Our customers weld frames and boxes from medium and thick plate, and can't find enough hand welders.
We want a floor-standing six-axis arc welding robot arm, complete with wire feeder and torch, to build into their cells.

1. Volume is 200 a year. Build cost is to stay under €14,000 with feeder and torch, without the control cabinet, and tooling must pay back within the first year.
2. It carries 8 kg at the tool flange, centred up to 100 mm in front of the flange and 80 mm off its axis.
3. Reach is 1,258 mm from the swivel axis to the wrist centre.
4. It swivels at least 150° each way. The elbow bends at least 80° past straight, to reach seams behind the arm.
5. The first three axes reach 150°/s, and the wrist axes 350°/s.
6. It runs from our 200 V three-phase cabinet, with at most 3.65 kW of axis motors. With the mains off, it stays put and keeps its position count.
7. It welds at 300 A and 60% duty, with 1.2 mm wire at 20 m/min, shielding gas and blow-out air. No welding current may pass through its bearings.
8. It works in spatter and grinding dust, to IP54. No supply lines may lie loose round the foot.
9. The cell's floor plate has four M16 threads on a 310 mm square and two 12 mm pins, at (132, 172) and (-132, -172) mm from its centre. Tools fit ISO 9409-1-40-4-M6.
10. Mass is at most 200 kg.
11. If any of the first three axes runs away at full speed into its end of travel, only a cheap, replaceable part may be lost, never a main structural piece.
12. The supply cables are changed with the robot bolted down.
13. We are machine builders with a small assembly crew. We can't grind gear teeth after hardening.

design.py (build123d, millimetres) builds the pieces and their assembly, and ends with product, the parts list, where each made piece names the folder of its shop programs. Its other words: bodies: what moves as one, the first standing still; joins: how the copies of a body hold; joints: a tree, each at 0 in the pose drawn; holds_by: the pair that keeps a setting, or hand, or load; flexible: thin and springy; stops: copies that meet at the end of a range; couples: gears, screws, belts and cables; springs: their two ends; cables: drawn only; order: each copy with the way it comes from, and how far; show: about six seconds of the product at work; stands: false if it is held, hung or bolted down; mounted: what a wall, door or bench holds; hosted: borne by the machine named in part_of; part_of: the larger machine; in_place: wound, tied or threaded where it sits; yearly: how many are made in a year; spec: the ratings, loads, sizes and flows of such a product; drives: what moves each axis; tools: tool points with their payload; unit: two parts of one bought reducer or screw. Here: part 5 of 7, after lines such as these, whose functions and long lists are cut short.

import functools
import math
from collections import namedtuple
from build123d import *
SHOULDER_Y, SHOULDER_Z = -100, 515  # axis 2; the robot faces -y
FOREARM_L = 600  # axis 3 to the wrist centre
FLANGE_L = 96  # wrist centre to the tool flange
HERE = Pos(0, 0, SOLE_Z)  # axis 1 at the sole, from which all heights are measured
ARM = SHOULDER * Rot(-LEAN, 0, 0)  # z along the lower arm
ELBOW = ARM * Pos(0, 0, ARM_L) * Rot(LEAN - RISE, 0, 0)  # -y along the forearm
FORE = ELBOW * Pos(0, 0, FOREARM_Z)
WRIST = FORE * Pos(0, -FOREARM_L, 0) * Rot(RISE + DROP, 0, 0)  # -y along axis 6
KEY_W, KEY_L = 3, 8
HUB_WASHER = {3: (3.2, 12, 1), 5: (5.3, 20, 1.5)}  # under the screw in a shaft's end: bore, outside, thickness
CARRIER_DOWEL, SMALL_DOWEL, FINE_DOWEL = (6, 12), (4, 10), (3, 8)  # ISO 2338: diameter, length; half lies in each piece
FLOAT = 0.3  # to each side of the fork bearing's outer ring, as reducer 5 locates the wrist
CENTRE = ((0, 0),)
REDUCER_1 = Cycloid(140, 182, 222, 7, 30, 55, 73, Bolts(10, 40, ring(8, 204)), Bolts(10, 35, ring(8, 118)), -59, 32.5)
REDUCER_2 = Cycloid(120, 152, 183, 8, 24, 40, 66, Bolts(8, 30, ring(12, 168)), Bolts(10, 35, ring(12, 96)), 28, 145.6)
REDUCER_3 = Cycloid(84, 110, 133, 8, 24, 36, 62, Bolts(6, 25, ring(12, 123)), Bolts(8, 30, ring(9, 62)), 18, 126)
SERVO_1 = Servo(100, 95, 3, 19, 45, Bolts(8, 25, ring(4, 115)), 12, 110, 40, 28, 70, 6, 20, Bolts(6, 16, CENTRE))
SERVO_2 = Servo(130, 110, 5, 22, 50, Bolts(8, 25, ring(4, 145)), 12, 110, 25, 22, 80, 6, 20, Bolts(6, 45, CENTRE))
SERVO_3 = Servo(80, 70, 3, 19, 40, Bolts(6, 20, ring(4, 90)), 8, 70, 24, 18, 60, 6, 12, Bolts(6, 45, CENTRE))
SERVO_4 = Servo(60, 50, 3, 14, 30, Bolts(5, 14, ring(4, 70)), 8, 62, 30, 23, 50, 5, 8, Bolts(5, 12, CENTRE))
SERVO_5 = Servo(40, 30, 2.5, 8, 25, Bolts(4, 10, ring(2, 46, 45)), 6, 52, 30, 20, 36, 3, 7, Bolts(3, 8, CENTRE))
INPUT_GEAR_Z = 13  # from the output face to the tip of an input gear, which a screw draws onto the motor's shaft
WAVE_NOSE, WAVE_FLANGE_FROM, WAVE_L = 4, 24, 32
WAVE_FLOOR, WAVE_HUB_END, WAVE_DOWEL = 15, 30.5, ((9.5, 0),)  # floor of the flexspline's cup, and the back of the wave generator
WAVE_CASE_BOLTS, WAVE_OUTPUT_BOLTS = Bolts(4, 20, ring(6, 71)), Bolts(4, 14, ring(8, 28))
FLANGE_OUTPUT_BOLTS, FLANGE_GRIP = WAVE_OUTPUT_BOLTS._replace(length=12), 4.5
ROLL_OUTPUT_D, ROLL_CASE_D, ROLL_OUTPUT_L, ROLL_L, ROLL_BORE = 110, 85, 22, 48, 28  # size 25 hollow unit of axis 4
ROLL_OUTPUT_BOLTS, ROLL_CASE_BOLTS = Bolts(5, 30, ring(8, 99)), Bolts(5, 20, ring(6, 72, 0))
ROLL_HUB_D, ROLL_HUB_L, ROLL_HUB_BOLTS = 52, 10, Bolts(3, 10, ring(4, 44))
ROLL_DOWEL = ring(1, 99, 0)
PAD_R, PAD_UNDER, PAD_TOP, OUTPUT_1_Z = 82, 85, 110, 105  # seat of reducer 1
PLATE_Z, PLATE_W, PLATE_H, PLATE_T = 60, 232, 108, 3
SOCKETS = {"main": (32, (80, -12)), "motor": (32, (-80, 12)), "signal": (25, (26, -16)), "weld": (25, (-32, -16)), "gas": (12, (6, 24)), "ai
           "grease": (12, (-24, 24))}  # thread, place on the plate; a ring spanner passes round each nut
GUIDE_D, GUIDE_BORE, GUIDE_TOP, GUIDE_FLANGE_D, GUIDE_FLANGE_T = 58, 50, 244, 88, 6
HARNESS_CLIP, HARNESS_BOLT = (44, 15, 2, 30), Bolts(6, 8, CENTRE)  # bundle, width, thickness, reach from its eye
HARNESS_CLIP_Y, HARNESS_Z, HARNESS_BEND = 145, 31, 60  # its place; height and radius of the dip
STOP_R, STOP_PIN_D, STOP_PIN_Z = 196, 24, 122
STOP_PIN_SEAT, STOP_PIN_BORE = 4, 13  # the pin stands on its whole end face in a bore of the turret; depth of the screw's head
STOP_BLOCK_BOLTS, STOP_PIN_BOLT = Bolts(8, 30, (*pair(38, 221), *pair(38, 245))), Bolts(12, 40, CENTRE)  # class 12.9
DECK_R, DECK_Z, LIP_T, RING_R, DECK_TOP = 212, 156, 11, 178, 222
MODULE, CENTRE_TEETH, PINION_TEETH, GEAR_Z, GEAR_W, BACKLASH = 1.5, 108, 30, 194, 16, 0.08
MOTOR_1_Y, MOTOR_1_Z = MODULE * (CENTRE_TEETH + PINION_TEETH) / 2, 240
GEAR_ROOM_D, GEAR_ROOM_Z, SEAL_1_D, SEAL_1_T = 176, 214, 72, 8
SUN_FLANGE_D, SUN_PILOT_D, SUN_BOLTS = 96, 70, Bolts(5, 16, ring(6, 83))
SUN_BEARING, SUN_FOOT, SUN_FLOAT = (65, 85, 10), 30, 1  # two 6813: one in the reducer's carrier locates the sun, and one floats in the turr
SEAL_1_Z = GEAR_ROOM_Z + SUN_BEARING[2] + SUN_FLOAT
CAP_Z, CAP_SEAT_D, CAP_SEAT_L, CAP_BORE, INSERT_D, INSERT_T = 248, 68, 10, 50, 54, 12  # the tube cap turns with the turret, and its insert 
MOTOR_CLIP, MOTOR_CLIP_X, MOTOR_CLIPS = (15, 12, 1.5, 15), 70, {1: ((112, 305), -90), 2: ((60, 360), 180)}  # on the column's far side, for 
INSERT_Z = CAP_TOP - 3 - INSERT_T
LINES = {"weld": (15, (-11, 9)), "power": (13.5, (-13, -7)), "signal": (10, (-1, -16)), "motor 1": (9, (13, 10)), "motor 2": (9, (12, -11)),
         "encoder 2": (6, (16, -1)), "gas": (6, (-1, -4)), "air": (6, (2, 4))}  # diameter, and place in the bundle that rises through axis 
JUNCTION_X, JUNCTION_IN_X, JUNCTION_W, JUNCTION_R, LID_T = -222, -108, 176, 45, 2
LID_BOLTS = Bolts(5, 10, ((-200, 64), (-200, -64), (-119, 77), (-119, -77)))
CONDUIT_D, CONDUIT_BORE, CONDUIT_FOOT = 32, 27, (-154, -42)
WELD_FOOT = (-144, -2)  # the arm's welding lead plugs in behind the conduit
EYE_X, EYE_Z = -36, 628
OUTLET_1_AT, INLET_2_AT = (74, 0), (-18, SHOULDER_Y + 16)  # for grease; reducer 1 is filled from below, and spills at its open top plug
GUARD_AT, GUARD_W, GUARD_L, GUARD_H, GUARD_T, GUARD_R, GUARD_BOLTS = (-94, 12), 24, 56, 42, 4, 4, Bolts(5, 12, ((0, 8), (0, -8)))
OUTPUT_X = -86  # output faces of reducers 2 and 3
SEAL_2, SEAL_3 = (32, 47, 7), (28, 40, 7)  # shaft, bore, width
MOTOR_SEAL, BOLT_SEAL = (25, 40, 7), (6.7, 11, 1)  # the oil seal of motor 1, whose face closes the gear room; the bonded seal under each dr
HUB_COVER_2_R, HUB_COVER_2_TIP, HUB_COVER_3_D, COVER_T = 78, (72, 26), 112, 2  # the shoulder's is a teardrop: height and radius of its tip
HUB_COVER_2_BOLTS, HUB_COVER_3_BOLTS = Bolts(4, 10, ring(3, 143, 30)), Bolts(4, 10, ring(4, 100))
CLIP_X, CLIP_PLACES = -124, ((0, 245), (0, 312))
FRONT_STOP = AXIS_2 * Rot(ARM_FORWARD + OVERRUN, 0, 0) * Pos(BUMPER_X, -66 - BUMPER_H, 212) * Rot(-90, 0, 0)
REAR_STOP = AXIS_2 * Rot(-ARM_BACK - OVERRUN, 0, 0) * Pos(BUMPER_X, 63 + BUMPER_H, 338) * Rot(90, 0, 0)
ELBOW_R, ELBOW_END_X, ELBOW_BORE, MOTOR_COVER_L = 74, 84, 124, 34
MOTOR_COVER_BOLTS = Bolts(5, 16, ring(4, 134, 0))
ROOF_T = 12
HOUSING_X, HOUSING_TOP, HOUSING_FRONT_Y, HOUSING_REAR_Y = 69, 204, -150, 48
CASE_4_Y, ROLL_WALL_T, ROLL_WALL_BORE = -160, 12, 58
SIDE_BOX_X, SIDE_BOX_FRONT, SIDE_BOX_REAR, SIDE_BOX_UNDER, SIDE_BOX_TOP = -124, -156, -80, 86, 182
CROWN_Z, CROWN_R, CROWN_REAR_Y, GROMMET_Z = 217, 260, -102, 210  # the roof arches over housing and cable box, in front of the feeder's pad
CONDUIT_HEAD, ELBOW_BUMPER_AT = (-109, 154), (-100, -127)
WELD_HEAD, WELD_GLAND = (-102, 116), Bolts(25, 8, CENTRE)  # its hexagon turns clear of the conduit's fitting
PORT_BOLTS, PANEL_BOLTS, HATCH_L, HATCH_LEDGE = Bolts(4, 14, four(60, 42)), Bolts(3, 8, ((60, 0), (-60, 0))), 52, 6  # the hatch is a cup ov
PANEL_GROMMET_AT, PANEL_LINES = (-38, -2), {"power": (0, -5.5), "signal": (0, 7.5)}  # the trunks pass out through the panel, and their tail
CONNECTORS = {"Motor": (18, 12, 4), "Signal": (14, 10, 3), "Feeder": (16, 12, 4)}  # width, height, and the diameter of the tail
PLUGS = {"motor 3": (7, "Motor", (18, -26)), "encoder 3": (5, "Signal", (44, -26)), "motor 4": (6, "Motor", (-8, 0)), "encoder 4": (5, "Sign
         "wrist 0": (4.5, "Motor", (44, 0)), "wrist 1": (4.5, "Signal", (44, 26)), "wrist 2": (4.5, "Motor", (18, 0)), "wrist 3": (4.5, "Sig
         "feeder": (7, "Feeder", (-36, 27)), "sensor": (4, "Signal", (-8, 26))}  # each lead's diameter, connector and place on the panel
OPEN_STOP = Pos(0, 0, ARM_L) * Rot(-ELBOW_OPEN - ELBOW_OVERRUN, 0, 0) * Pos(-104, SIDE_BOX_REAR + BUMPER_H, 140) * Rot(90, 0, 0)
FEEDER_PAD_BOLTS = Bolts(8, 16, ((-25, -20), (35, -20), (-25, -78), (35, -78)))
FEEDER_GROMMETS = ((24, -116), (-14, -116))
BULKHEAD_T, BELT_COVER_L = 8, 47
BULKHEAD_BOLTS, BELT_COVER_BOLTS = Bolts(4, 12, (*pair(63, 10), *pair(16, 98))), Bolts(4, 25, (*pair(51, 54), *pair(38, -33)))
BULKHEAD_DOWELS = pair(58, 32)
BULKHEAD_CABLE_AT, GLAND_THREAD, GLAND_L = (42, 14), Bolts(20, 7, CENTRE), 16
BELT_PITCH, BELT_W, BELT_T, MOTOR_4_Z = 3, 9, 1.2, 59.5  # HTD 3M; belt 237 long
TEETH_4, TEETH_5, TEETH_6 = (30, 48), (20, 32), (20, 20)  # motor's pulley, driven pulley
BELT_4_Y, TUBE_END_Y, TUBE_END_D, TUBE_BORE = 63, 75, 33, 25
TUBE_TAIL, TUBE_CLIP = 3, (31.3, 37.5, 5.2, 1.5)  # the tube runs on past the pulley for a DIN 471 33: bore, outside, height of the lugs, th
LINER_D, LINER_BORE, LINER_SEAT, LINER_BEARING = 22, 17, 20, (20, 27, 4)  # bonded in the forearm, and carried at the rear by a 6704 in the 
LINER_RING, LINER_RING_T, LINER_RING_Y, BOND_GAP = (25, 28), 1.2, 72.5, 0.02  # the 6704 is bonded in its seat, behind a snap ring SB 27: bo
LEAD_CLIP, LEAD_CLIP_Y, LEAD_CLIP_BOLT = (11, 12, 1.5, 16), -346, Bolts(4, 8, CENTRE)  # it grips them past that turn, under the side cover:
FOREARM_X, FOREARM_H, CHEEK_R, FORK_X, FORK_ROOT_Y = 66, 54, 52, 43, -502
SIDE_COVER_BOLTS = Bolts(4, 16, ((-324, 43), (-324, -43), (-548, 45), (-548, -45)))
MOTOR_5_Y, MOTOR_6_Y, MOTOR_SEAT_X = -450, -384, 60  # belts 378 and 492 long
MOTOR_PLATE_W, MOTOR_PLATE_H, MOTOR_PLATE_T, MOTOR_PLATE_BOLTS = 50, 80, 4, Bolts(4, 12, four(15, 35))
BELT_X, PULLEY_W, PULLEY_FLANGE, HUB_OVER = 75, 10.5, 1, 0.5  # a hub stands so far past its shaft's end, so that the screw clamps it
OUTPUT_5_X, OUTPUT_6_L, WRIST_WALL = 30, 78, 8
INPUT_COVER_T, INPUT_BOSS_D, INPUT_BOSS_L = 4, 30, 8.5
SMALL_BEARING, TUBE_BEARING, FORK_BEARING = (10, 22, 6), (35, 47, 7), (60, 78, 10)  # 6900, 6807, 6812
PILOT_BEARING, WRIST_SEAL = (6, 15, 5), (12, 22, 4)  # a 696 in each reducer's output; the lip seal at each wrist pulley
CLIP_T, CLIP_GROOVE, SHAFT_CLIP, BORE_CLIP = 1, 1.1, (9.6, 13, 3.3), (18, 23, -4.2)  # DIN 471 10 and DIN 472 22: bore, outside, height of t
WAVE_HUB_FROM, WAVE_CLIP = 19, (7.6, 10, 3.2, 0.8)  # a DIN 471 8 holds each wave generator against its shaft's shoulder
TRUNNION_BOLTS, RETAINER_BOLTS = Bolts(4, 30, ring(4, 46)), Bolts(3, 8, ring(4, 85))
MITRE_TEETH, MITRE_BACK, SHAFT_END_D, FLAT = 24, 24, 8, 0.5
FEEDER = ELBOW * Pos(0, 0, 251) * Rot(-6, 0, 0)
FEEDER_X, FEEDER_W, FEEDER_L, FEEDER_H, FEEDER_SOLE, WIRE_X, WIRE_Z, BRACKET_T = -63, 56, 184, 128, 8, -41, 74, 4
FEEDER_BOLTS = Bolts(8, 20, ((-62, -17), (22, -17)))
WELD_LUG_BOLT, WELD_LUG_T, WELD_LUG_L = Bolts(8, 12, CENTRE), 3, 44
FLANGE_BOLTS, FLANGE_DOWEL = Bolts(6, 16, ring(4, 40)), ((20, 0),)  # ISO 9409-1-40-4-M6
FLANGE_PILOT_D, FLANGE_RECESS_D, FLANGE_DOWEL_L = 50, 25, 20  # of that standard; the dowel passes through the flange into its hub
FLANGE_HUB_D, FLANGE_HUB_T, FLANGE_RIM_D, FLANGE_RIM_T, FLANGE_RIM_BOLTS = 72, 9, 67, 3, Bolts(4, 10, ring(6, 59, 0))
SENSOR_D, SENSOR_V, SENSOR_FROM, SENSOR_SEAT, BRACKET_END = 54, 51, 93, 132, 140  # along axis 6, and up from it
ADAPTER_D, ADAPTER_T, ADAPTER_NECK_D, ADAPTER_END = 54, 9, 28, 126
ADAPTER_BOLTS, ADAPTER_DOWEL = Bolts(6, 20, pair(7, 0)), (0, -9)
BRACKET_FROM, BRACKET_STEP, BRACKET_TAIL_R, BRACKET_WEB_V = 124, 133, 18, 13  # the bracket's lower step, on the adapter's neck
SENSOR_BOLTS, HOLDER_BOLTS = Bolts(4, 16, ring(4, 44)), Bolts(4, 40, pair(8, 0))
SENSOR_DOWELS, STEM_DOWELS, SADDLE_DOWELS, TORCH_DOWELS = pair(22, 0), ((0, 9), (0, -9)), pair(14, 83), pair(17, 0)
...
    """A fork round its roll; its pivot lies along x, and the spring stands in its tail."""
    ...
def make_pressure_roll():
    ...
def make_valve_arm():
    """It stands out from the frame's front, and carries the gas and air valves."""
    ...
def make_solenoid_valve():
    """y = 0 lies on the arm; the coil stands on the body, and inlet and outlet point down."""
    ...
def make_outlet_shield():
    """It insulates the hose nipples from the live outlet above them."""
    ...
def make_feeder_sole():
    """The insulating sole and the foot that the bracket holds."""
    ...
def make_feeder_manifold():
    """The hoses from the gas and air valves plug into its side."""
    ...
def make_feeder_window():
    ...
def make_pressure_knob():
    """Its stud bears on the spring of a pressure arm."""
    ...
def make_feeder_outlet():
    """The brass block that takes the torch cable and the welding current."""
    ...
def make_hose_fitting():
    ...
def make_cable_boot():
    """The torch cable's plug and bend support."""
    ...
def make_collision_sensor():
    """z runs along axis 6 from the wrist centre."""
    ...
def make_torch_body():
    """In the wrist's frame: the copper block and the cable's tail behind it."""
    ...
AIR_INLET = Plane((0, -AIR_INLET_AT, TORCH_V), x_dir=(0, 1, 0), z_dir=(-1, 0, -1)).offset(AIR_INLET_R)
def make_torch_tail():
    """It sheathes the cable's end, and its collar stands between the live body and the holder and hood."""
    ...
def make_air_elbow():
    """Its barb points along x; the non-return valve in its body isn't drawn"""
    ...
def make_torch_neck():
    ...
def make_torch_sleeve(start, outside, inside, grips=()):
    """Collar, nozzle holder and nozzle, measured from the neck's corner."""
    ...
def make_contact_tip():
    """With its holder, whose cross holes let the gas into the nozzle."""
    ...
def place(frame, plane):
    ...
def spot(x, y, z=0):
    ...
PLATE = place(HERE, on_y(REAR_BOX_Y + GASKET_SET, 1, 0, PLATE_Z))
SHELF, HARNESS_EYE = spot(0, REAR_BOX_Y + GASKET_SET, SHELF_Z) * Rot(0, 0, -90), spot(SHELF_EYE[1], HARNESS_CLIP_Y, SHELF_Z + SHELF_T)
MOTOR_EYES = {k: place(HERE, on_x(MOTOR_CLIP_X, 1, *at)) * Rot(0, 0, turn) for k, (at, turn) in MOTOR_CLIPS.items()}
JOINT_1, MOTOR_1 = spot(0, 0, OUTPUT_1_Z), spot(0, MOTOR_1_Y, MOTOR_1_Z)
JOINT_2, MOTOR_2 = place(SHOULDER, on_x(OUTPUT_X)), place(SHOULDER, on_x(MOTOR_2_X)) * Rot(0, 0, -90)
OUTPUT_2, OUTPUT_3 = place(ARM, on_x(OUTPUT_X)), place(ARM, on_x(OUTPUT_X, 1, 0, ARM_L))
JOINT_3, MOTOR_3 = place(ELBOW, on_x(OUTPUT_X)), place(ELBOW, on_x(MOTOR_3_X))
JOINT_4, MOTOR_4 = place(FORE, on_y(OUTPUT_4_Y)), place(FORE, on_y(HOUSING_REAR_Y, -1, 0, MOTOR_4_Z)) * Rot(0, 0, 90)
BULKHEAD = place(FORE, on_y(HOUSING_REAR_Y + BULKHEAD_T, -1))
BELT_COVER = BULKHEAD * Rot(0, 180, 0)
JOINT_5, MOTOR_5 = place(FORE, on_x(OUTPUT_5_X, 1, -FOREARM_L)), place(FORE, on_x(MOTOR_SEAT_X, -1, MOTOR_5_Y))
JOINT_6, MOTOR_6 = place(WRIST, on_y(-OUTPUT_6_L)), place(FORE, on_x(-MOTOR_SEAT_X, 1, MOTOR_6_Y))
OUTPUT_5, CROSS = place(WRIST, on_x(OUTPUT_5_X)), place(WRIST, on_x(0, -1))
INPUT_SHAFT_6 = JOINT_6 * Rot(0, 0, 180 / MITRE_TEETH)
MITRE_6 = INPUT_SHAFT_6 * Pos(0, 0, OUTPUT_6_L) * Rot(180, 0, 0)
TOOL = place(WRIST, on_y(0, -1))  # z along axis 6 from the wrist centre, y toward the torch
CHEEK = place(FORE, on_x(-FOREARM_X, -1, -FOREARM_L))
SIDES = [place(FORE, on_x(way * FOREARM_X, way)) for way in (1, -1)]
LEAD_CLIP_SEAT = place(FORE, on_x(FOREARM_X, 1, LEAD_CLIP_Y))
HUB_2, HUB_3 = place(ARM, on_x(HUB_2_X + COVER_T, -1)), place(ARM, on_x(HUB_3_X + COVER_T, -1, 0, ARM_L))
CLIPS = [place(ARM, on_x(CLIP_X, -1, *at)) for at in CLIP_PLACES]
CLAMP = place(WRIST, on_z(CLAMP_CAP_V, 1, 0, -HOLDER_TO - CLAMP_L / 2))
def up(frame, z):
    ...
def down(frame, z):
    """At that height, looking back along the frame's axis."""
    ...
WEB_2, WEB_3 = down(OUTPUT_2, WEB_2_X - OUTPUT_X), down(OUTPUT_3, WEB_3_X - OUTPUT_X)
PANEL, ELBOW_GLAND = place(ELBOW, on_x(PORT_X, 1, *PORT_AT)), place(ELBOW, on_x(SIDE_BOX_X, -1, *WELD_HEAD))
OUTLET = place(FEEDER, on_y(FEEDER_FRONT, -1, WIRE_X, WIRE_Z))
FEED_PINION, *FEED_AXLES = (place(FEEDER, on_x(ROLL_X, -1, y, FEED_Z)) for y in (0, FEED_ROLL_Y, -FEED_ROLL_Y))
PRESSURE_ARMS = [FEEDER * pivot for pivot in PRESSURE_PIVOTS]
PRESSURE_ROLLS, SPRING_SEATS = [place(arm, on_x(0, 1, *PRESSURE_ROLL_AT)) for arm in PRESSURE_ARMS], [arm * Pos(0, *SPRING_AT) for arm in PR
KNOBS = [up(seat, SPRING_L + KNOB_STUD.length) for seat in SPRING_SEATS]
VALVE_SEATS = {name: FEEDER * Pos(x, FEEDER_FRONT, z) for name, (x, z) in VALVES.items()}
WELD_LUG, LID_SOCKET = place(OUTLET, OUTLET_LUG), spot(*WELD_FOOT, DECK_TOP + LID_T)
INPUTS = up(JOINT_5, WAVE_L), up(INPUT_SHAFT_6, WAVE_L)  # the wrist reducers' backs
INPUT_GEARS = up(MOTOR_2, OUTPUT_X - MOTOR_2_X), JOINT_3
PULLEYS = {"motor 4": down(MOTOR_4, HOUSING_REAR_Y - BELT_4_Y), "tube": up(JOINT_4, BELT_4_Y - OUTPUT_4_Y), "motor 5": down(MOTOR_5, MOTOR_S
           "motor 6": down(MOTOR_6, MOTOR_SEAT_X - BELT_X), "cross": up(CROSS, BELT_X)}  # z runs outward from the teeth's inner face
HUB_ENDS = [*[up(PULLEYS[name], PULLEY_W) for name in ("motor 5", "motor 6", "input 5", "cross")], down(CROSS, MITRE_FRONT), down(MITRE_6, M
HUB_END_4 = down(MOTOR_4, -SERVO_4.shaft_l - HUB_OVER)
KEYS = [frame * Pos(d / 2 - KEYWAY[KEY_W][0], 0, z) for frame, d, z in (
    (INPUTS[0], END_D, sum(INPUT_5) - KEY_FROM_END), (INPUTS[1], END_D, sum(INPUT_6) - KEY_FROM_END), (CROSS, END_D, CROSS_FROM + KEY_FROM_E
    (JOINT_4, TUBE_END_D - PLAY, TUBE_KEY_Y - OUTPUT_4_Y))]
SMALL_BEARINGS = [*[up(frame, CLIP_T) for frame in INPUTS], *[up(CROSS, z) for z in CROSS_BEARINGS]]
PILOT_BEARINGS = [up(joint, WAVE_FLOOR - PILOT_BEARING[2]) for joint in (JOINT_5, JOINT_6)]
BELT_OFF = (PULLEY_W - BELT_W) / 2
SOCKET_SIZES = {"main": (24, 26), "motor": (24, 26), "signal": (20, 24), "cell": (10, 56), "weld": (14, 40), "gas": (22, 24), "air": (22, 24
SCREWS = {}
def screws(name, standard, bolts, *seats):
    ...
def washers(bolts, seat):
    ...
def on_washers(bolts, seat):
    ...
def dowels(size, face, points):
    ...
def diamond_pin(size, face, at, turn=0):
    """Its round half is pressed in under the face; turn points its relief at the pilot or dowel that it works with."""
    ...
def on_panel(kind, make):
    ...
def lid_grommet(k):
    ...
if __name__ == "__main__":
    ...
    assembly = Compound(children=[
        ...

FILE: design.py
        JOINT_1 * make_cycloid_carrier(REDUCER_1, SERVO_1),  # Reducer 1 carrier-1
        JOINT_1 * make_cycloid_case(REDUCER_1),  # Reducer 1 case-1
        *[up(JOINT_1, z) * make_main_bearing(REDUCER_1) for z in main_bearing_z(REDUCER_1)],  # Reducer 1 main bearing
        JOINT_1 * make_cycloid_input(REDUCER_1, SERVO_1),  # Reducer 1 sun-1
        up(JOINT_1, SUN_FOOT) * make_ring(SUN_BEARING[0] + 0.04, *SUN_BEARING[1:]),  # Reducer 1 sun bearing-1
        *[diamond_pin(CARRIER_DOWEL, down(face, 0), *carrier_dowel(c)) for face, c in ((JOINT_1, REDUCER_1), (OUTPUT_2, REDUCER_2), (OUTPUT_3, REDUCER_3))],  # Carrier dowel
        up(JOINT_1, REDUCER_1.flange_to + 7.65) * make_o_ring(REDUCER_1.body - 4),  # Case 1 O-ring-1
        up(JOINT_1, 0.75) * make_o_ring(REDUCER_1.output - 9),  # Carrier 1 O-ring-1
        *screws("Carrier 1 screw", "ISO4762", REDUCER_1.output_bolts, down(HERE, PAD_UNDER)),  # Carrier 1 screw
        *screws("Case 1 screw", "ISO4762", REDUCER_1.case_bolts, down(JOINT_1, REDUCER_1.flange_from)),  # Case 1 screw
        up(HERE, GEAR_Z) * make_centre_gear(),  # Centre gear-1
        *screws("Centre gear screw", "ISO4762", SUN_BOLTS, up(HERE, GEAR_Z + GEAR_W / 2)),  # Centre gear screw
        HERE * make_turret(),  # Turret-1
        up(HERE, GEAR_ROOM_Z) * make_bearing(SUN_BEARING, "inner"),  # Sun bearing inner ring-1
        up(HERE, GEAR_ROOM_Z) * make_bearing(SUN_BEARING, "outer"),  # Sun bearing outer ring-1
        up(HERE, SEAL_1_Z) * make_lip_seal(GUIDE_D, SEAL_1_D, SEAL_1_T),  # Tube seal-1

        up(HERE, CAP_Z) * make_tube_cap(),  # Tube cap-1
        up(HERE, INSERT_Z) * make_insert(INSERT_D, INSERT_T, tuple(LINES.values())),  # Tube insert-1
        MOTOR_1 * make_servo_stator(SERVO_1),  # Motor 1 stator-1
        MOTOR_1 * make_servo_rotor(SERVO_1),  # Motor 1 rotor-1
        MOTOR_1 * make_servo_brake(SERVO_1),  # Motor 1 brake-1
        MOTOR_1 * make_servo_encoder(SERVO_1),  # Motor 1 encoder-1
        up(MOTOR_1, -SERVO_1.pilot_h) * make_lip_seal(*MOTOR_SEAL),  # Motor 1 oil seal-1
        *screws("Motor 1 screw", "ISO4762", SERVO_1.bolts, up(MOTOR_1, SERVO_1.flange_t)),  # Motor 1 screw
        spot(0, MOTOR_1_Y, PINION_Z) * make_pinion(),  # Pinion-1
        spot(0, MOTOR_1_Y, PINION_Z - 3) * make_end_washer(),  # End washer-1
        *screws("Pinion screw", "ISO7380", SERVO_1.end_bolt, down(spot(0, MOTOR_1_Y), PINION_Z - 3)),  # Pinion screw
        spot(0, -STOP_R, STOP_PIN_Z) * make_stop_pin(),  # Stop pin-1
        *screws("Stop pin screw", "ISO4762", STOP_PIN_BOLT, down(spot(0, -STOP_R), STOP_PIN_Z + STOP_PIN_BORE)),  # Stop pin screw
        *screws("Turret grease plug", "ISO4026", PLUG, spot(*OUTLET_1_AT, DECK_TOP + 10), spot(*INLET_2_AT, EYE_Z)),  # Turret grease plug
        spot(EYE_X, SHOULDER_Y, EYE_Z) * make_eye_bolt(),  # Eye bolt-1
        *[stop * make_bumper() for stop in (HERE * FRONT_STOP, HERE * REAR_STOP, place(ELBOW, on_z(SIDE_BOX_UNDER, -1, *ELBOW_BUMPER_AT)), ARM * OPEN_STOP)],  # Bumper
        up(HERE, DECK_TOP) * make_box_lid(),  # Box lid-1
        *screws("Lid screw", "ISO4762", LID_BOLTS, up(HERE, DECK_TOP + LID_T)),  # Lid screw
        spot(*CONDUIT_FOOT, DECK_TOP + LID_T) * make_conduit_fitting(40),  # Lower conduit fitting-1
        spot(*CONDUIT_FOOT, DECK_TOP - 5) * make_nut(32, 38, 5),  # Lock nut M32
        spot(*WELD_FOOT, DECK_TOP - 5) * make_nut(25, 30, 5),  # Lock nut M25
        lid_grommet(0),  # Lid grommet-1
        lid_grommet(1),  # Welding grommet-1
        lid_grommet(2),  # Signal grommet-1
        *[eye * make_cable_clip(*MOTOR_CLIP, CLIP_BOLT.d) for eye in MOTOR_EYES.values()],  # Motor lead clip
        *screws("Motor clip screw", "ISO7380", MOTOR_CLIP_BOLT, *[up(eye, MOTOR_CLIP[2]) for eye in MOTOR_EYES.values()]),  # Motor clip screw
        spot(*GUARD_AT, DECK_TOP + 2) * make_cable_guard(),  # Cable guard-1
        *screws("Guard screw", "ISO4762", GUARD_BOLTS, spot(*GUARD_AT, DECK_TOP + 2 + GUARD_T)),  # Guard screw

        JOINT_2 * make_cycloid_case(REDUCER_2),  # Reducer 2 case-1
        OUTPUT_2 * make_cycloid_carrier(REDUCER_2, SERVO_2),  # Reducer 2 carrier-1
        *[up(JOINT_2, z) * make_main_bearing(REDUCER_2) for z in main_bearing_z(REDUCER_2)],  # Reducer 2 main bearing
        INPUT_GEARS[0] * make_cycloid_input(REDUCER_2, SERVO_2),  # Reducer 2 input gear-1
        *[down(gear, INPUT_GEAR_Z) * make_ring(*BOLT_SEAL) for gear in INPUT_GEARS],  # Draw bolt seal
        *screws("Draw bolt", "ISO4762", SERVO_2.end_bolt, *[down(gear, INPUT_GEAR_Z - BOLT_SEAL[2]) for gear in INPUT_GEARS]),  # Draw bolt
        up(JOINT_2, REDUCER_2.flange_to + 7.65) * make_o_ring(REDUCER_2.body - 4),  # Case 2 O-ring-1
        up(JOINT_2, 0.75) * make_o_ring(REDUCER_2.output - 9),  # Carrier 2 O-ring-1
        *screws("Case 2 screw", "ISO4762", REDUCER_2.case_bolts, down(JOINT_2, REDUCER_2.flange_from)),  # Case 2 screw
        up(MOTOR_2, -SERVO_2.pilot_h - 1 - SEAL_2[2]) * make_lip_seal(*SEAL_2),  # Input seal 2-1
        MOTOR_2 * make_servo_stator(SERVO_2),  # Motor 2 stator-1
        MOTOR_2 * make_servo_rotor(SERVO_2),  # Motor 2 rotor-1
        MOTOR_2 * make_servo_brake(SERVO_2),  # Motor 2 brake-1
        MOTOR_2 * make_servo_encoder(SERVO_2),  # Motor 2 encoder-1
        *screws("Motor 2 screw", "ISO4762", SERVO_2.bolts, up(MOTOR_2, SERVO_2.flange_t)),  # Motor 2 screw
        ARM * make_lower_arm(),  # Lower arm-1
        *washers(REDUCER_2.output_bolts, WEB_2),  # Carrier 2 washer
        *screws("Carrier 2 screw", "ISO4762", REDUCER_2.output_bolts, on_washers(REDUCER_2.output_bolts, WEB_2)),  # Carrier 2 screw
        *washers(REDUCER_3.output_bolts, WEB_3),  # Carrier 3 washer
        *screws("Carrier 3 screw", "ISO4762", REDUCER_3.output_bolts, on_washers(REDUCER_3.output_bolts, WEB_3)),  # Carrier 3 screw
        *screws("Arm grease plug", "ISO4026", PLUG, WEB_2 * Pos(REDUCER_2.grease, 0), WEB_3 * Pos(REDUCER_3.grease, 0)),  # Arm grease plug
        HUB_2 * make_shoulder_cover(),  # Shoulder cover-1
        *screws("Shoulder cover screw", "ISO7380", HUB_COVER_2_BOLTS, up(HUB_2, COVER_T)),  # Shoulder cover screw
        HUB_3 * make_elbow_cover(),  # Elbow cover-1
        *screws("Elbow cover screw", "ISO7380", HUB_COVER_3_BOLTS, up(HUB_3, COVER_T)),  # Elbow cover screw
        *[clip * make_conduit_clip() for clip in CLIPS],  # Conduit clip
        *screws("Clip screw", "ISO7380", CLIP_BOLT, *[up(clip, 3) for clip in CLIPS]),  # Clip screw

        ELBOW * make_elbow_housing(),  # Elbow housing-1
        JOINT_3 * make_cycloid_case(REDUCER_3),  # Reducer 3 case-1
        OUTPUT_3 * make_cycloid_carrier(REDUCER_3, SERVO_3),  # Reducer 3 carrier-1
        *[up(JOINT_3, z) * make_main_bearing(REDUCER_3) for z in main_bearing_z(REDUCER_3)],  # Reducer 3 main bearing
        INPUT_GEARS[1] * make_cycloid_input(REDUCER_3, SERVO_3),  # Reducer 3 input gear-1
        up(JOINT_3, REDUCER_3.flange_to + 7.65) * make_o_ring(REDUCER_3.body - 4),  # Case 3 O-ring-1
        up(JOINT_3, 0.75) * make_o_ring(REDUCER_3.output - 9),  # Carrier 3 O-ring-1
        *screws("Case 3 screw", "ISO4762", REDUCER_3.case_bolts, down(JOINT_3, REDUCER_3.flange_from)),  # Case 3 screw
        up(MOTOR_3, -SERVO_3.pilot_h - 1 - SEAL_3[2]) * make_lip_seal(*SEAL_3),  # Input seal 3-1
        MOTOR_3 * make_servo_stator(SERVO_3),  # Motor 3 stator-1
        MOTOR_3 * make_servo_rotor(SERVO_3),  # Motor 3 rotor-1
        MOTOR_3 * make_servo_brake(SERVO_3),  # Motor 3 brake-1
        MOTOR_3 * make_servo_encoder(SERVO_3),  # Motor 3 encoder-1
        *screws("Motor 3 screw", "ISO4762", SERVO_3.bolts, up(MOTOR_3, SERVO_3.flange_t)),  # Motor 3 screw
        place(ELBOW, on_x(ELBOW_END_X)) * make_motor_cover(),  # Motor cover-1
        *screws("Motor cover screw", "ISO4762", MOTOR_COVER_BOLTS, place(ELBOW, on_x(ELBOW_END_X + 6))),  # Motor cover screw
        *screws("Elbow grease plug", "ISO4026", PLUG, place(ELBOW, on_y(-ELBOW_R - 1, -1, OUTPUT_X + REDUCER_3.length + 1, 0))),  # Elbow grease plug
        place(ELBOW, on_x(SIDE_BOX_X, -1, *CONDUIT_HEAD)) * make_conduit_fitting(12),  # Upper conduit fitting-1
        *[ELBOW * Pos(*at, GROMMET_Z) * make_grommet(ROOF_T) for at in FEEDER_GROMMETS],  # Elbow grommet
        ELBOW_GLAND * make_cable_gland(WELD_GLAND, LINES["weld"][0]),  # Welding gland-1
        PANEL * make_plug_panel(),  # Plug panel-1
        *screws("Panel screw", "ISO7380", PANEL_BOLTS, up(PANEL, COVER_T)),  # Panel screw
        PANEL * Pos(*PANEL_GROMMET_AT, COVER_T) * make_grommet(COVER_T, tuple((LINES[line][0], at) for line, at in PANEL_LINES.items())),  # Panel grommet-1
        *on_panel("Motor", make_lead_socket),  # Motor lead socket
        *on_panel("Motor", make_lead_plug),  # Motor lead plug
        *on_panel("Signal", make_lead_socket),  # Signal lead socket
        *on_panel("Signal", make_lead_plug),  # Signal lead plug
        *on_panel("Feeder", make_lead_socket),  # Feeder lead socket
        *on_panel("Feeder", make_lead_plug),  # Feeder lead plug
        up(PANEL, COVER_T) * make_elbow_hatch(),  # Elbow hatch-1
        *screws("Hatch screw", "ISO4762", PORT_BOLTS, up(PANEL, COVER_T + HATCH_LEDGE)),  # Hatch screw

        JOINT_4 * make_roll_case(),  # Reducer 4 case-1
        JOINT_4 * make_roll_output(),  # Reducer 4 output-1
        JOINT_4 * make_roll_generator(),  # Reducer 4 wave generator-1
        *screws("Case 4 screw", "ISO4762", ROLL_CASE_BOLTS, up(JOINT_4, ROLL_L + ROLL_WALL_T)),  # Case 4 screw
        *screws("Output 4 screw", "ISO4762", ROLL_OUTPUT_BOLTS, up(JOINT_4, ROLL_OUTPUT_L)),  # Output 4 screw
        diamond_pin(SMALL_DOWEL, JOINT_4, *ROLL_DOWEL),  # Roll dowel-1
        place(FORE, on_y(DRIVE_TUBE_Y)) * make_drive_tube(),  # Drive tube-1
        *screws("Drive tube screw", "ISO4762", ROLL_HUB_BOLTS, place(FORE, on_y(DRIVE_TUBE_Y + 4))),  # Drive tube screw
        place(FORE, on_y(SHROUD_Y)) * make_tube_shroud(),  # Tube shroud-1
        BULKHEAD * make_bulkhead(),  # Bulkhead-1
        *screws("Bulkhead screw", "ISO4762", BULKHEAD_BOLTS, up(BELT_COVER, -4)),  # Bulkhead screw
        *dowels(SMALL_DOWEL, up(BULKHEAD, BULKHEAD_T), BULKHEAD_DOWELS[:1]),  # Bulkhead dowel
        diamond_pin(SMALL_DOWEL, down(BULKHEAD * Pos(*BULKHEAD_DOWELS[1]), BULKHEAD_T), *CENTRE),  # Bulkhead diamond pin-1
        down(BULKHEAD * Pos(*BULKHEAD_CABLE_AT), 0) * make_cable_gland(GLAND_THREAD, 13),  # Cable gland-1
        place(FORE, on_y(TUBE_BEARING_Y)) * make_bearing(TUBE_BEARING, "inner"),  # Tube bearing inner ring-1
        place(FORE, on_y(TUBE_BEARING_Y)) * make_bearing(TUBE_BEARING, "outer"),  # Tube bearing outer ring-1
        MOTOR_4 * make_servo_stator(SERVO_4),  # Motor 4 stator-1
        MOTOR_4 * make_servo_rotor(SERVO_4),  # Motor 4 rotor-1
        MOTOR_4 * make_servo_brake(SERVO_4),  # Motor 4 brake-1
        MOTOR_4 * make_servo_encoder(SERVO_4),  # Motor 4 encoder-1
        *screws("Motor 4 screw", "ISO4762", SERVO_4.bolts, down(MOTOR_4, -BULKHEAD_T)),  # Motor 4 screw
        PULLEYS["motor 4"] * motor_pulley(TEETH_4[0], SERVO_4, 23, BELT_4_Y - HOUSING_REAR_Y),  # Pulley 30-1
        HUB_END_4 * make_ring(*HUB_WASHER[SERVO_4.end_bolt.d]),  # Pulley 30 washer-1
        *screws("Pulley 30 screw", "ISO7380", SERVO_4.end_bolt, up(HUB_END_4, HUB_WASHER[SERVO_4.end_bolt.d][2])),  # Pulley 30 screw
        PULLEYS["tube"] * make_pulley(TEETH_4[1], TUBE_END_D, KEY_W, (38.5, BELT_4_Y - TUBE_BEARING_Y - TUBE_BEARING[2])),  # Pulley 48-1
        up(PULLEYS["tube"], PULLEY_W + 0.05) * make_circlip(*TUBE_CLIP),  # Pulley circlip-1
        place(FORE, on_y(BELT_4_Y + BELT_OFF)) * Rot(0, 0, -90) * make_belt(TEETH_4, MOTOR_4_Z),  # Belt 4-1
        BELT_COVER * make_belt_cover(),  # Belt cover-1
        *screws("Belt cover screw", "ISO4762", BELT_COVER_BOLTS, up(BELT_COVER, 8)),  # Belt cover screw

        FORE * make_forearm(),  # Forearm-1
        up(JOINT_4, -LINER_SEAT) * make_cable_liner(),  # Cable liner-1
        place(FORE, on_y(LINER_RING_Y, -1)) * make_bearing(LINER_BEARING, "inner"),  # Liner bearing inner ring-1
        place(FORE, on_y(LINER_RING_Y, -1)) * make_bearing(LINER_BEARING, "outer"),  # Liner bearing outer ring-1
        place(FORE, on_y(LINER_RING_Y)) * make_circlip(*LINER_RING, 0, LINER_RING_T),  # Liner snap ring-1
        LEAD_CLIP_SEAT * make_cable_clip(*LEAD_CLIP, LEAD_CLIP_BOLT.d, True),  # Lead clip-1
        *screws("Lead clip screw", "ISO7380", LEAD_CLIP_BOLT, up(LEAD_CLIP_SEAT, LEAD_CLIP[2])),  # Lead clip screw
        *[up(motor, -MOTOR_PLATE_T) * make_motor_plate() for motor in (MOTOR_5, MOTOR_6)],  # Motor plate
        *screws("Motor plate screw", "ISO4762", MOTOR_PLATE_BOLTS, down(MOTOR_5, -MOTOR_PLATE_T), down(MOTOR_6, -MOTOR_PLATE_T)),  # Motor plate screw
        *[motor * make_servo_stator(SERVO_5) for motor in (MOTOR_5, MOTOR_6)],  # Wrist motor stator
        *[motor * make_servo_rotor(SERVO_5) for motor in (MOTOR_5, MOTOR_6)],  # Wrist motor rotor
        *[motor * make_servo_brake(SERVO_5) for motor in (MOTOR_5, MOTOR_6)],  # Wrist motor brake
        *[motor * make_servo_encoder(SERVO_5) for motor in (MOTOR_5, MOTOR_6)],  # Wrist motor encoder
        *screws("Wrist motor screw", "ISO4762", SERVO_5.bolts, up(MOTOR_5, SERVO_5.flange_t), up(MOTOR_6, SERVO_5.flange_t)),  # Wrist motor screw
        *[PULLEYS[name] * motor_pulley(TEETH_6[0], SERVO_5, 15, BELT_X - MOTOR_SEAT_X) for name in ("motor 5", "motor 6")],  # Pulley 20
        PULLEYS["input 5"] * make_pulley(TEETH_5[1], SHAFT_END_D, KEY_W),  # Pulley 32-1
        PULLEYS["cross"] * make_pulley(TEETH_6[1], SHAFT_END_D, KEY_W),  # Cross pulley-1
        *[seat * make_key() for seat in KEYS],  # Key
        *[end * make_ring(*HUB_WASHER[HUB_BOLT.d]) for end in HUB_ENDS],  # Hub washer
        *screws("Hub screw", "ISO7380", HUB_BOLT, *[up(end, HUB_WASHER[HUB_BOLT.d][2]) for end in HUB_ENDS]),  # Hub screw
        place(FORE, on_x(BELT_X + BELT_OFF, 1, -FOREARM_L)) * make_belt(TEETH_5, FOREARM_L + MOTOR_5_Y),  # Belt 5-1
        place(FORE, on_x(-BELT_X - BELT_OFF, -1, -FOREARM_L)) * make_belt(TEETH_6, FOREARM_L + MOTOR_6_Y),  # Belt 6-1
        *[side * make_side_cover() for side in SIDES],  # Side cover
        *screws("Side cover screw", "ISO4762", SIDE_COVER_BOLTS, *[up(side, 7) for side in SIDES]),  # Side cover screw

        WRIST * make_wrist_housing(),  # Wrist housing-1
        *screws("Wrist grease plug", "ISO4026", PLUG, *[place(WRIST, port) for port in WRIST_PORTS]),  # Wrist grease plug
        *[joint * make_wave_case() for joint in (JOINT_5, JOINT_6)],  # Wrist reducer case
        *[joint * make_wave_output() for joint in (OUTPUT_5, JOINT_6)],  # Wrist reducer output
        *[joint * make_wave_generator() for joint in (JOINT_5, INPUT_SHAFT_6)],  # Wrist wave generator
        *[up(joint, WAVE_L) * make_input_cover() for joint in (JOINT_5, JOINT_6)],  # Input cover
        *screws("Wrist case screw", "ISO4762", WAVE_CASE_BOLTS, up(JOINT_5, WAVE_L + INPUT_COVER_T), down(JOINT_6, WAVE_FLANGE_FROM)),  # Wrist case screw
        *screws("Wrist output screw", "ISO4762", WAVE_OUTPUT_BOLTS, down(OUTPUT_5, -WRIST_WALL)),  # Wrist output screw
        *screws("Flange output screw", "ISO4762", FLANGE_OUTPUT_BOLTS, up(TOOL, OUTPUT_6_L + FLANGE_GRIP)),  # Flange output screw
        *[diamond_pin(FINE_DOWEL, down(face, 0), *WAVE_DOWEL) for face in (OUTPUT_5, JOINT_6)],  # Wrist dowel
        INPUTS[0] * make_input_shaft(*INPUT_5),  # Input shaft 5-1
        INPUTS[1] * make_input_shaft(*INPUT_6),  # Input shaft 6-1
        *[seat * make_bearing(SMALL_BEARING, "inner") for seat in SMALL_BEARINGS],  # Small bearing inner ring
        *[seat * make_bearing(SMALL_BEARING, "outer") for seat in SMALL_BEARINGS],  # Small bearing outer ring
        *[seat * make_bearing(PILOT_BEARING, "inner") for seat in PILOT_BEARINGS],  # Pilot bearing inner ring
        *[seat * make_bearing(PILOT_BEARING, "outer") for seat in PILOT_BEARINGS],  # Pilot bearing outer ring
        *[seat * make_circlip(*SHAFT_CLIP) for seat in INPUTS],  # Shaft circlip
        *[up(seat, WAVE_HUB_FROM - WAVE_L - WAVE_CLIP[3] - 0.05) * make_circlip(*WAVE_CLIP) for seat in INPUTS],  # Wave circlip
        *[up(seat, INPUT_SHOULDER) * make_circlip(*BORE_CLIP) for seat in INPUTS],  # Bore circlip
        *[up(frame, end - WRIST_SEAL[2]) * make_lip_seal(*WRIST_SEAL) for frame, end in ((INPUTS[0], INPUT_END), (CROSS, TRUNNION_END))],  # Wrist seal
        CROSS * make_trunnion(),  # Trunnion-1
        *screws("Trunnion screw", "ISO4762", TRUNNION_BOLTS, up(CROSS, FOREARM_X - 5)),  # Trunnion screw
        CROSS * make_cross_shaft(),  # Cross shaft-1
        up(CROSS, MITRE_BACK) * make_ring(10.1, 13, 1),  # Mitre shim-1
        up(CROSS, CROSS_BEARINGS[0] + SMALL_BEARING[2]) * make_ring(10.1, 13, SLEEVE_L),  # Spacer sleeve-1
        *[mitre * make_mitre_gear() for mitre in (CROSS, MITRE_6)],  # Mitre gear
        up(CHEEK, -FORK_BEARING[2] - FLOAT) * make_bearing(FORK_BEARING, "inner"),  # Fork bearing inner ring-1
        up(CHEEK, -FORK_BEARING[2] - FLOAT) * make_bearing(FORK_BEARING, "outer"),  # Fork bearing outer ring-1
        CHEEK * make_bearing_retainer(),  # Bearing retainer-1
        *screws("Retainer screw", "ISO7380", RETAINER_BOLTS, up(CHEEK, COVER_T)),  # Retainer screw
        up(TOOL, OUTPUT_6_L) * make_flange_hub(),  # Flange hub-1
        up(TOOL, OUTPUT_6_L) * make_tool_flange(),  # Tool flange-1
        *screws("Flange rim screw", "ISO7380", FLANGE_RIM_BOLTS, up(TOOL, OUTPUT_6_L + FLANGE_RIM)),  # Flange rim screw

        TOOL * Pos(*FLANGE_DOWEL[0], OUTPUT_6_L + FLANGE_DOWEL_Z) * make_dowel(6, FLANGE_DOWEL_L),  # Dowel-1
        up(TOOL, FLANGE_L) * make_flange_adapter(),  # Flange adapter-1
        *screws("Flange screw", "ISO4762", FLANGE_BOLTS, up(TOOL, FLANGE_L + ADAPTER_T)),  # Flange screw
        diamond_pin(SMALL_DOWEL, up(TOOL, ADAPTER_END), ADAPTER_DOWEL, 90),  # Adapter dowel-1
        TOOL * make_torch_bracket(),  # Torch bracket-1
        *screws("Adapter screw", "ISO4762", ADAPTER_BOLTS, up(TOOL, BRACKET_STEP)),  # Adapter screw
        TOOL * Pos(0, SENSOR_V) * make_collision_sensor(),  # Collision sensor-1
        *screws("Sensor screw", "ISO4762", SENSOR_BOLTS, TOOL * Pos(0, SENSOR_V, BRACKET_END)),  # Sensor screw
        *dowels(FINE_DOWEL, TOOL * Pos(0, SENSOR_V, SENSOR_SEAT), SENSOR_DOWELS[:1]),  # Sensor dowel
        diamond_pin(FINE_DOWEL, down(TOOL * Pos(0, SENSOR_V), SENSOR_SEAT), SENSOR_DOWELS[1]),  # Sensor diamond pin-1
        *dowels(SMALL_DOWEL, TOOL * Pos(0, SENSOR_V, HOLDER_FROM), STEM_DOWELS[:1]),  # Stem dowel
        diamond_pin(SMALL_DOWEL, down(TOOL * Pos(0, SENSOR_V) * Pos(*STEM_DOWELS[1]), HOLDER_FROM), *CENTRE, 90),  # Stem diamond pin-1
        *dowels(SMALL_DOWEL, up(TOOL, HOLDER_TO), SADDLE_DOWELS[:1]),  # Saddle dowel
        diamond_pin(SMALL_DOWEL, up(TOOL, HOLDER_TO), SADDLE_DOWELS[1]),  # Saddle diamond pin-1
        *dowels(SMALL_DOWEL, up(CLAMP, CLAMP_V - CLAMP_CAP_V), TORCH_DOWELS[:1]),  # Torch dowel
        diamond_pin(SMALL_DOWEL, up(CLAMP, CLAMP_V - CLAMP_CAP_V), TORCH_DOWELS[1]),  # Torch diamond pin-1
        up(TOOL, HOLDER_FROM) * make_torch_holder(),  # Torch holder-1
        *screws("Holder screw", "ISO4762", HOLDER_BOLTS, TOOL * Pos(0, SENSOR_V, HOLDER_TO - 4)),  # Holder screw
        TOOL * Pos(0, POINTER_V, HOLDER_TO) * make_pointer(),  # Pointer-1
        up(TOOL, HOLDER_TO) * make_torch_saddle(),  # Torch saddle-1
        *screws("Saddle screw", "ISO4762", SADDLE_BOLTS, up(TOOL, HOLDER_TO + 30)),  # Saddle screw
        WRIST * make_torch_body(),  # Torch body-1
        WRIST * make_torch_tail(),  # Torch tail-1
        place(WRIST, AIR_INLET) * make_air_elbow(),  # Air elbow-1
        WRIST * make_torch_neck(),  # Torch neck-1
        NOZZLE * make_torch_sleeve(COLLAR_FROM, ((33, COLLAR_TO),), ((TORCH_BORE, COLLAR_TO),)),  # Torch collar-1
        NOZZLE * make_torch_sleeve(COLLAR_TO, ((31, COLLAR_TO + 6), (30, NOZZLE_FROM)), ((TORCH_BORE, NOZZLE_FROM),)),  # Nozzle holder-1
        NOZZLE * make_torch_sleeve(NOZZLE_FROM, ((28, 88), (27, 100), (23, NOZZLE_TO)), ((19, NOZZLE_TO),), (77, 80.5, 84)),  # Nozzle-1
        NOZZLE * make_contact_tip(),  # Contact tip-1
        CLAMP * make_clamp_cap(),  # Clamp cap-1
        *screws("Clamp screw", "ISO4762", CLAMP_BOLTS, up(CLAMP, CLAMP_CAP_T)),  # Clamp screw
        down(WRIST, HOOD_TOP) * make_torch_hood(),  # Torch hood-1
        *screws("Right hood screw", "ISO7380", HOOD_BOLTS, place(WRIST, on_x(TORCH_W / 2))),  # Right hood screw
        *screws("Left hood screw", "ISO7380", HOOD_BOLTS._replace(points=[(w, -v) for w, v in HOOD_BOLTS.points]), place(WRIST, on_x(-TORCH_W / 2, -1))),  # Left hood screw

        up(ELBOW, HOUSING_TOP) * make_feeder_bracket(),  # Feeder bracket-1
        *screws("Bracket screw", "ISO4762", FEEDER_PAD_BOLTS, up(ELBOW, HOUSING_TOP + BRACKET_T)),  # Bracket screw
        FEEDER * make_feeder_sole(),  # Feeder sole-1
        FEEDER * make_feeder_manifold(),  # Feeder manifold-1
        FEEDER * make_feeder_frame(),  # Feeder frame-1
        *screws("Sole screw", "ISO4762", SOLE_BOLTS, down(FEEDER, 0)),  # Sole screw
        FEEDER * make_feeder_window(),  # Feeder window-1
        *screws("Window screw", "ISO7380", PANE_BOLTS, place(FEEDER, on_x(FEEDER_X - 2, -1))),  # Window screw
        FEEDER * make_feed_motor(),  # Feed motor-1
        *screws("Feed motor screw", "ISO4762", FEED_MOTOR_BOLTS._replace(points=[(y, -z) for y, z in FEED_MOTOR_BOLTS.points]), place(FEEDER, on_x(ROLL_X, -1))),  # Feed motor screw
        FEED_PINION * make_feed_pinion(),  # Feed pinion-1
        *[axle * make_feeder_axle(FEED_AXLE_D, 1, FEED_WIRE_AT + FEED_ROLL_W / 2) for axle in FEED_AXLES],  # Feed axle
        *[axle * Rot(0, 0, 180 / FEED_TEETH) * make_feed_roll() for axle in FEED_AXLES],  # Feed roll
        *[place(FEEDER, on_x(ROLL_X, -1, way * PIVOT_Y, PIVOT_Z)) * make_feeder_axle(PIVOT_D, FEED_WIRE_AT - PRESSURE_ARM_W / 2, FEED_WIRE_AT + PRESSURE_ARM_W / 2) for way in (1, -1)],  # Pivot pin
        *[arm * make_pressure_arm() for arm in PRESSURE_ARMS],  # Pressure arm
        *[up(roll, -PRESSURE_ARM_W / 2) * make_dowel(PRESSURE_PIN_D, PRESSURE_ARM_W) for roll in PRESSURE_ROLLS],  # Roll pin
        *[roll * make_pressure_roll() for roll in PRESSURE_ROLLS],  # Pressure roll
        *[seat * make_ring(SPRING_D - 2 * SPRING_WIRE, SPRING_D, SPRING_L) for seat in SPRING_SEATS],  # Pressure spring
        *[knob * make_pressure_knob() for knob in KNOBS],  # Pressure knob
        place(FEEDER, on_y(WIRE_GUIDE_GAP - FEED_ROLL_Y, 1, WIRE_X, WIRE_Z)) * make_ring(2, WIRE_GUIDE_D, 2 * (FEED_ROLL_Y - WIRE_GUIDE_GAP)),  # Centre guide-1
        *[place(FEEDER, on_y(way * WIRE_GUIDE_END, -way, WIRE_X, WIRE_Z)) * make_ring(2, WIRE_GUIDE_D, WIRE_GUIDE_END - FEED_ROLL_Y - WIRE_GUIDE_GAP) for way in (1, -1)],  # End guide
        FEEDER * make_valve_arm(),  # Valve arm-1
        *screws("Valve arm screw", "ISO7380", VALVE_ARM_BOLTS, place(FEEDER, on_y(FEEDER_FRONT - VALVE_ARM_T, -1))),  # Valve arm screw
        *[seat * make_solenoid_valve() for seat in VALVE_SEATS.values()],  # Solenoid valve
        *screws("Valve screw", "ISO7380", VALVE_BOLTS, *[place(seat, on_y(-VALVE_ARM_T, -1)) for seat in VALVE_SEATS.values()]),  # Valve screw
        FEEDER * make_outlet_shield(),  # Outlet shield-1
        OUTLET * make_feeder_outlet(),  # Feeder outlet-1
        WELD_LUG * make_weld_lug(),  # Welding lug-1
        *screws("Welding lug screw", "ISO4017", WELD_LUG_BOLT, up(WELD_LUG, WELD_LUG_T)),  # Welding lug screw
        *[place(FEEDER, on_y(FEEDER_FRONT, -1, *at)) * make_hose_fitting() for at in NIPPLE_THREADS.points],  # Hose fitting
        FEEDER * make_cable_boot(),  # Cable boot-1
        *screws("Feeder bolt", "ISO4017", FEEDER_BOLTS._replace(points=[(y, -z) for y, z in FEEDER_BOLTS.points]), place(FEEDER, on_x(BRACKET_SOLE_X, -1))),  # Feeder bolt
    ])

# ---------------------------------------------------------------- the product
YELLOW, BLACK, MOTOR_BLACK, ANODISED, BLACK_ANODISED = "#e8ac00 paint", "blackened steel", "#17171a paint", "#b8bcc2 anodised aluminium", "#1c1c1e anodised aluminium"
FEEDER_BLACK, PINK = "#1b1a21 paint", "#e58aa8 plastic"
IRON, DUCTILE, CAST_ALU, ALU, C45, DC01, S235 = "cast iron", "ductile iron", "aluminium A356", "aluminium 6061-T6", "steel C45", "steel DC01", "mild steel S235"
# The foundry heat-treats the A356 of lower arm, elbow housing, forearm and wrist housing to T6 before they are machined.
GEAR_STEEL = "alloy steel 42CrMo4"  # bought hardened and tempered and hobbed to size, as no machine grinds flanks after a quench
MADE = {  # material, finish, function and its sizes
    "Base": (IRON, YELLOW, make_base), "Turret": (DUCTILE, YELLOW, make_turret), "Lower arm": (CAST_ALU, YELLOW, make_lower_arm),
    "Elbow housing": (CAST_ALU, YELLOW, make_elbow_housing), "Forearm": (CAST_ALU, YELLOW, make_forearm), "Wrist housing": (CAST_ALU, YELLOW, make_wrist_housing),
    "Side cover": (CAST_ALU, YELLOW, make_side_cover), "Motor cover": (CAST_ALU, YELLOW, make_motor_cover), "Belt cover": (CAST_ALU, YELLOW, make_belt_cover),
    "Guide tube": (C45, "steel", make_guide_tube), "Tube cap": (ALU, BLACK_ANODISED, make_tube_cap),
    "Centre gear": (GEAR_STEEL, "steel", make_centre_gear), "Pinion": (GEAR_STEEL, "steel", make_pinion), "End washer": (S235, "steel", make_end_washer),
    "Stop pin": (C45, BLACK, make_stop_pin), "Stop block": (S235, BLACK, make_stop_block),
    "Drive tube": (ALU, "aluminium", make_drive_tube), "Cable liner": ("stainless steel 304", "stainless steel", make_cable_liner), "Bulkhead": (ALU, YELLOW, make_bulkhead),
    "Tube shroud": ("PA12", "white plastic", make_tube_shroud), "Elbow hatch": (CAST_ALU, YELLOW, make_elbow_hatch), "Flange hub": (C45, BLACK, make_flange_hub),
    "Input cover": (ALU, BLACK_ANODISED, make_input_cover), "Input shaft 5": (C45, "steel", make_input_shaft, *INPUT_5), "Input shaft 6": (C45, "steel", make_input_shaft, *INPUT_6),
    "Cross shaft": (C45, "steel", make_cross_shaft), "Trunnion": (C45, BLACK, make_trunnion), "Tool flange": (C45, BLACK, make_tool_flange),
    "Torch bracket": (ALU, "aluminium", make_torch_bracket), "Torch holder": (ALU, BLACK_ANODISED, make_torch_holder), "Torch saddle": ("phenolic laminate", "#b4b0bc plastic", make_torch_saddle),
    "Clamp cap": ("stainless steel 304", "stainless steel", make_clamp_cap), "Torch hood": (DC01, "#26242a paint", make_torch_hood), "Pointer": ("brass C360", "brass", make_pointer),
    "Connector plate": (S235, YELLOW, make_connector_plate), "Plate gasket": ("rubber NBR", "black rubber", make_plate_gasket), "Battery board": ("FR4", "green plastic", make_battery_board),
    "Box lid": (DC01, YELLOW, make_box_lid), "Cable guard": (S235, YELLOW, make_cable_guard),
    "Shoulder cover": (DC01, YELLOW, make_shoulder_cover), "Elbow cover": (DC01, YELLOW, make_elbow_cover),
    "Motor plate": (S235, "zinc steel", make_motor_plate), "Bearing retainer": (DC01, "zinc steel", make_bearing_retainer), "Feeder bracket": (S235, "#46507a paint", make_feeder_bracket),
    "Bottom cover": (DC01, YELLOW, make_bottom_cover), "Battery hatch": (DC01, YELLOW, make_battery_hatch), "Harness bracket": (S235, "zinc steel", make_harness_bracket), "Plug panel": (DC01, "zinc steel", make_plug_panel),
    "Flange adapter": (ALU, BLACK_ANODISED, make_flange_adapter)}
COUNT = {
    "Anchor washer": 4, "Jack nut": 4, "Stop pad": 2, "Hose coupling": 3, "Lock nut M32": 3, "Lock nut M25": 4, "Lock nut M12": 3, "Standoff": 4, "Reducer 1 main bearing": 2, "Reducer 2 main bearing": 2,
    "Reducer 3 main bearing": 2, "Conduit clip": 2, "Motor plate": 2, "Side cover": 2, "Hose fitting": 2, "Motor lead clip": 2, "Elbow grommet": 2, "Earth lug": 3,
    **dict.fromkeys(("Feed roll", "Feed axle", "Pivot pin", "Pressure arm", "Roll pin", "Pressure roll", "Pressure spring", "Pressure knob", "End guide", "Solenoid valve"), 2),
    "Wrist dowel": 2,
    **{f"{kind} lead {half}": [its for _, its, _ in PLUGS.values()].count(kind) for kind in CONNECTORS for half in ("socket", "plug")},
    "Carrier 2 washer": len(REDUCER_2.output_bolts.points), "Carrier 3 washer": len(REDUCER_3.output_bolts.points), **{name: n for name, (_, n) in SCREWS.items()}}


def each(*names):
    """All copies of the pieces named; a name with a number is that copy."""
    return [copy for name in names for copy in ([name] if name.rpartition("-")[2].isdigit() else [f"{name}-{k + 1}" for k in range(COUNT.get(name, 1))])]


def some(name, first, last):
    return [f"{name}-{k}" for k in range(first, last + 1)]


def threads_of(*made_by):
    """A piece's threads, once the assembly has been built."""
    return {"threads": threads(*made_by)} if made_by and SCREWS else {}


def bought(name, finish, grams, *made_by, material="steel"):
    return {"bought": name, "finish": finish, "material": material, "grams": grams, **threads_of(*made_by)}


def servo_name(rating):
    return f"AC servo motor 200 V {rating} with thermal protector, 24 V brake and absolute encoder"


def servo(label, name, s, grams):
    parts = (("stator", make_servo_stator, 0.54), ("rotor", make_servo_rotor, 0.2), ("brake", make_servo_brake, 0.21), ("encoder", make_servo_encoder, 0.05))
    return {f"{label} {part}": bought(servo_name(name), "steel" if part == "rotor" else MOTOR_BLACK, round(share * grams), make, s) for part, make, share in parts}


def cycloid(label, name, c, s, grams, gear_grams, gear="input gear"):
    return {f"{label} case": bought(name, BLACK, round(0.36 * grams)), f"{label} carrier": bought(name, "steel", round(0.53 * grams), make_cycloid_carrier, c, s),
            f"{label} main bearing": bought(name, "chrome", round(0.03 * grams)), f"{label} {gear}": bought(name, "steel", gear_grams, make_cycloid_input, c, s)}


def servo_copies(label, k=1, parts=("stator", "rotor", "brake", "encoder")):
    return [f"{label} {part}-{k}" for part in parts]


def servo_case(label, k=1):
    return servo_copies(label, k, ("stator", "brake", "encoder"))


def point(frame, x=0, y=0, z=0):
    return list((frame * Pos(x, y, z)).position)


def way(frame, x=0, y=0, z=1):
    return list((Vector(point(frame, x, y, z)) - frame.position).normalized())


def hinge(name, on, moves, frame, limits=None):
    return {"name": name, "type": "hinge", "on": on, "moves": moves, "at": point(frame), "axis": way(frame), **({"range": limits} if limits else {})}


def put(names, frame, travel, x=0, y=0, z=1):
    """One step: the copies come in along that direction of the frame."""
    return {"put": [copy for name in ([names] if isinstance(names, str) else names) for copy in ([name] if name.startswith("@") else each(name))], "from": way(frame, x, y, z), "travel": travel}


def back(names, frame, travel):
    return put(names, frame, travel, z=-1)


def first(*names):
    return {"put": each(*names)}


def group(name, *steps):
    return {"group": name, "steps": list(steps)}


def bearing(name, k=1):
    return [f"{name} bearing {which} ring-{k}" for which in ("inner", "outer")]


def hub_steps(hub, k, key=0):
    """The key goes into its seat and the hub over it; washer and screw k clamp it."""
    end = HUB_ENDS[k - 1]
    return [*([put(f"Key-{key}", KEYS[key - 1], 6, *RIGHT)] if key else []), put(hub, end, 25), put(f"Hub washer-{k}", end, 5), put(f"Hub screw-{k}", end, 12)]


def wrist_drive(k, frame, shaft):
    """A wrist reducer as a cartridge; its wave generator is fitted on the input shaft, between the two bearings."""
    return [group(f"shaft {k}", first(shaft), back(bearing("Small", k), frame, 35), back(f"Shaft circlip-{k}", frame, 30)),
            group(f"input {k}", first(f"Input cover-{k}"), put(f"@shaft {k}", frame, 45), put(f"Bore circlip-{k}", frame, 40), back(f"Wrist wave generator-{k}", frame, 25),
                  back(f"Wave circlip-{k}", frame, 12), back(bearing("Pilot", k), frame, 10)),
            first(f"Wrist reducer case-{k}", f"Wrist reducer output-{k}"), back(f"Wrist dowel-{k}", frame, 10), put(f"@input {k}", frame, 30)]


def cable(d, finish, *stations):
    """Stations are (body, frame, point, heading)."""
    return {"d": d, "finish": finish, "through": [[body, point(frame, *at), way(frame, *heading)] for body, frame, at, heading in stations]}


RUBBER, HOSE, SLEEVE = "black rubber", "#cfd3ee plastic", "#eee6f2 fabric"
UP, DOWN, FORWARD, REARWARD, LEFT, RIGHT = (0, 0, 1), (0, 0, -1), (0, -1, 0), (0, 1, 0), (-1, 0, 0), (1, 0, 0)


def from_socket(name, du=0, dv=0):
    u, v = SOCKETS[name][1]
    return "base", PLATE, (u + du, v + dv, PLATE_T - SOCKET_SIZES[name][1]), DOWN


def riser(line, *from_plate):
    """From a socket's tail to the harness clip, which grips it. From there the line lies free: through the dip, which gives it length as axis 1 turns, up the guide tube and through the loose insert."""
    x, y = LINES[line][1]
    return [*from_plate, ("base", HARNESS_EYE, (x - HARNESS_CLIP[3], 0, HARNESS_CLIP[2] + HARNESS_CLIP[0] / 2 + y), FORWARD), ("base", HERE, (x, HARNESS_BEND, HARNESS_Z + y), FORWARD),
            ("base", HERE, (x, y, HARNESS_Z + HARNESS_BEND), UP), ("turret", HERE, (x, y, INSERT_Z), UP), ("turret", HERE, (x, y, INSERT_Z + INSERT_T), UP)]


def motor_clip(k, aside, heading):
    """Where the clip on the column grips a lead of motor k."""
    return "turret", MOTOR_EYES[k], (aside - MOTOR_CLIP[3], 0, MOTOR_CLIP[2] + MOTOR_CLIP[0] / 2), heading


# The conduit bows out past each hub, by the length that the hub's range takes up
SHOULDER_LOOP = [("turret", HERE, (-204, -107, 431), (-0.2, -0.1, 1)), ("lower arm", ARM, (-179, 18, 52), (0.5, 0.4, 1))]
ELBOW_LOOP = [("lower arm", ARM, (-162, 11, 445), (-0.5, -0.1, 1)), ("elbow", HERE, (-241, 87, 1048), (-0.4, -0.1, 1)), ("elbow", ELBOW, (-219, -100, 123), (1, -0.3, 1))]
CONDUIT = [("turret", HERE, (*CONDUIT_FOOT, DECK_TOP + 8), UP), ("turret", HERE, (*CONDUIT_FOOT, DECK_TOP + 42), UP), *SHOULDER_LOOP,
           *[("lower arm", ARM, (CLIP_X - CLIP_H, *at), UP) for at in CLIP_PLACES], *ELBOW_LOOP, ("elbow", ELBOW, (SIDE_BOX_X - 6, *CONDUIT_HEAD), RIGHT)]
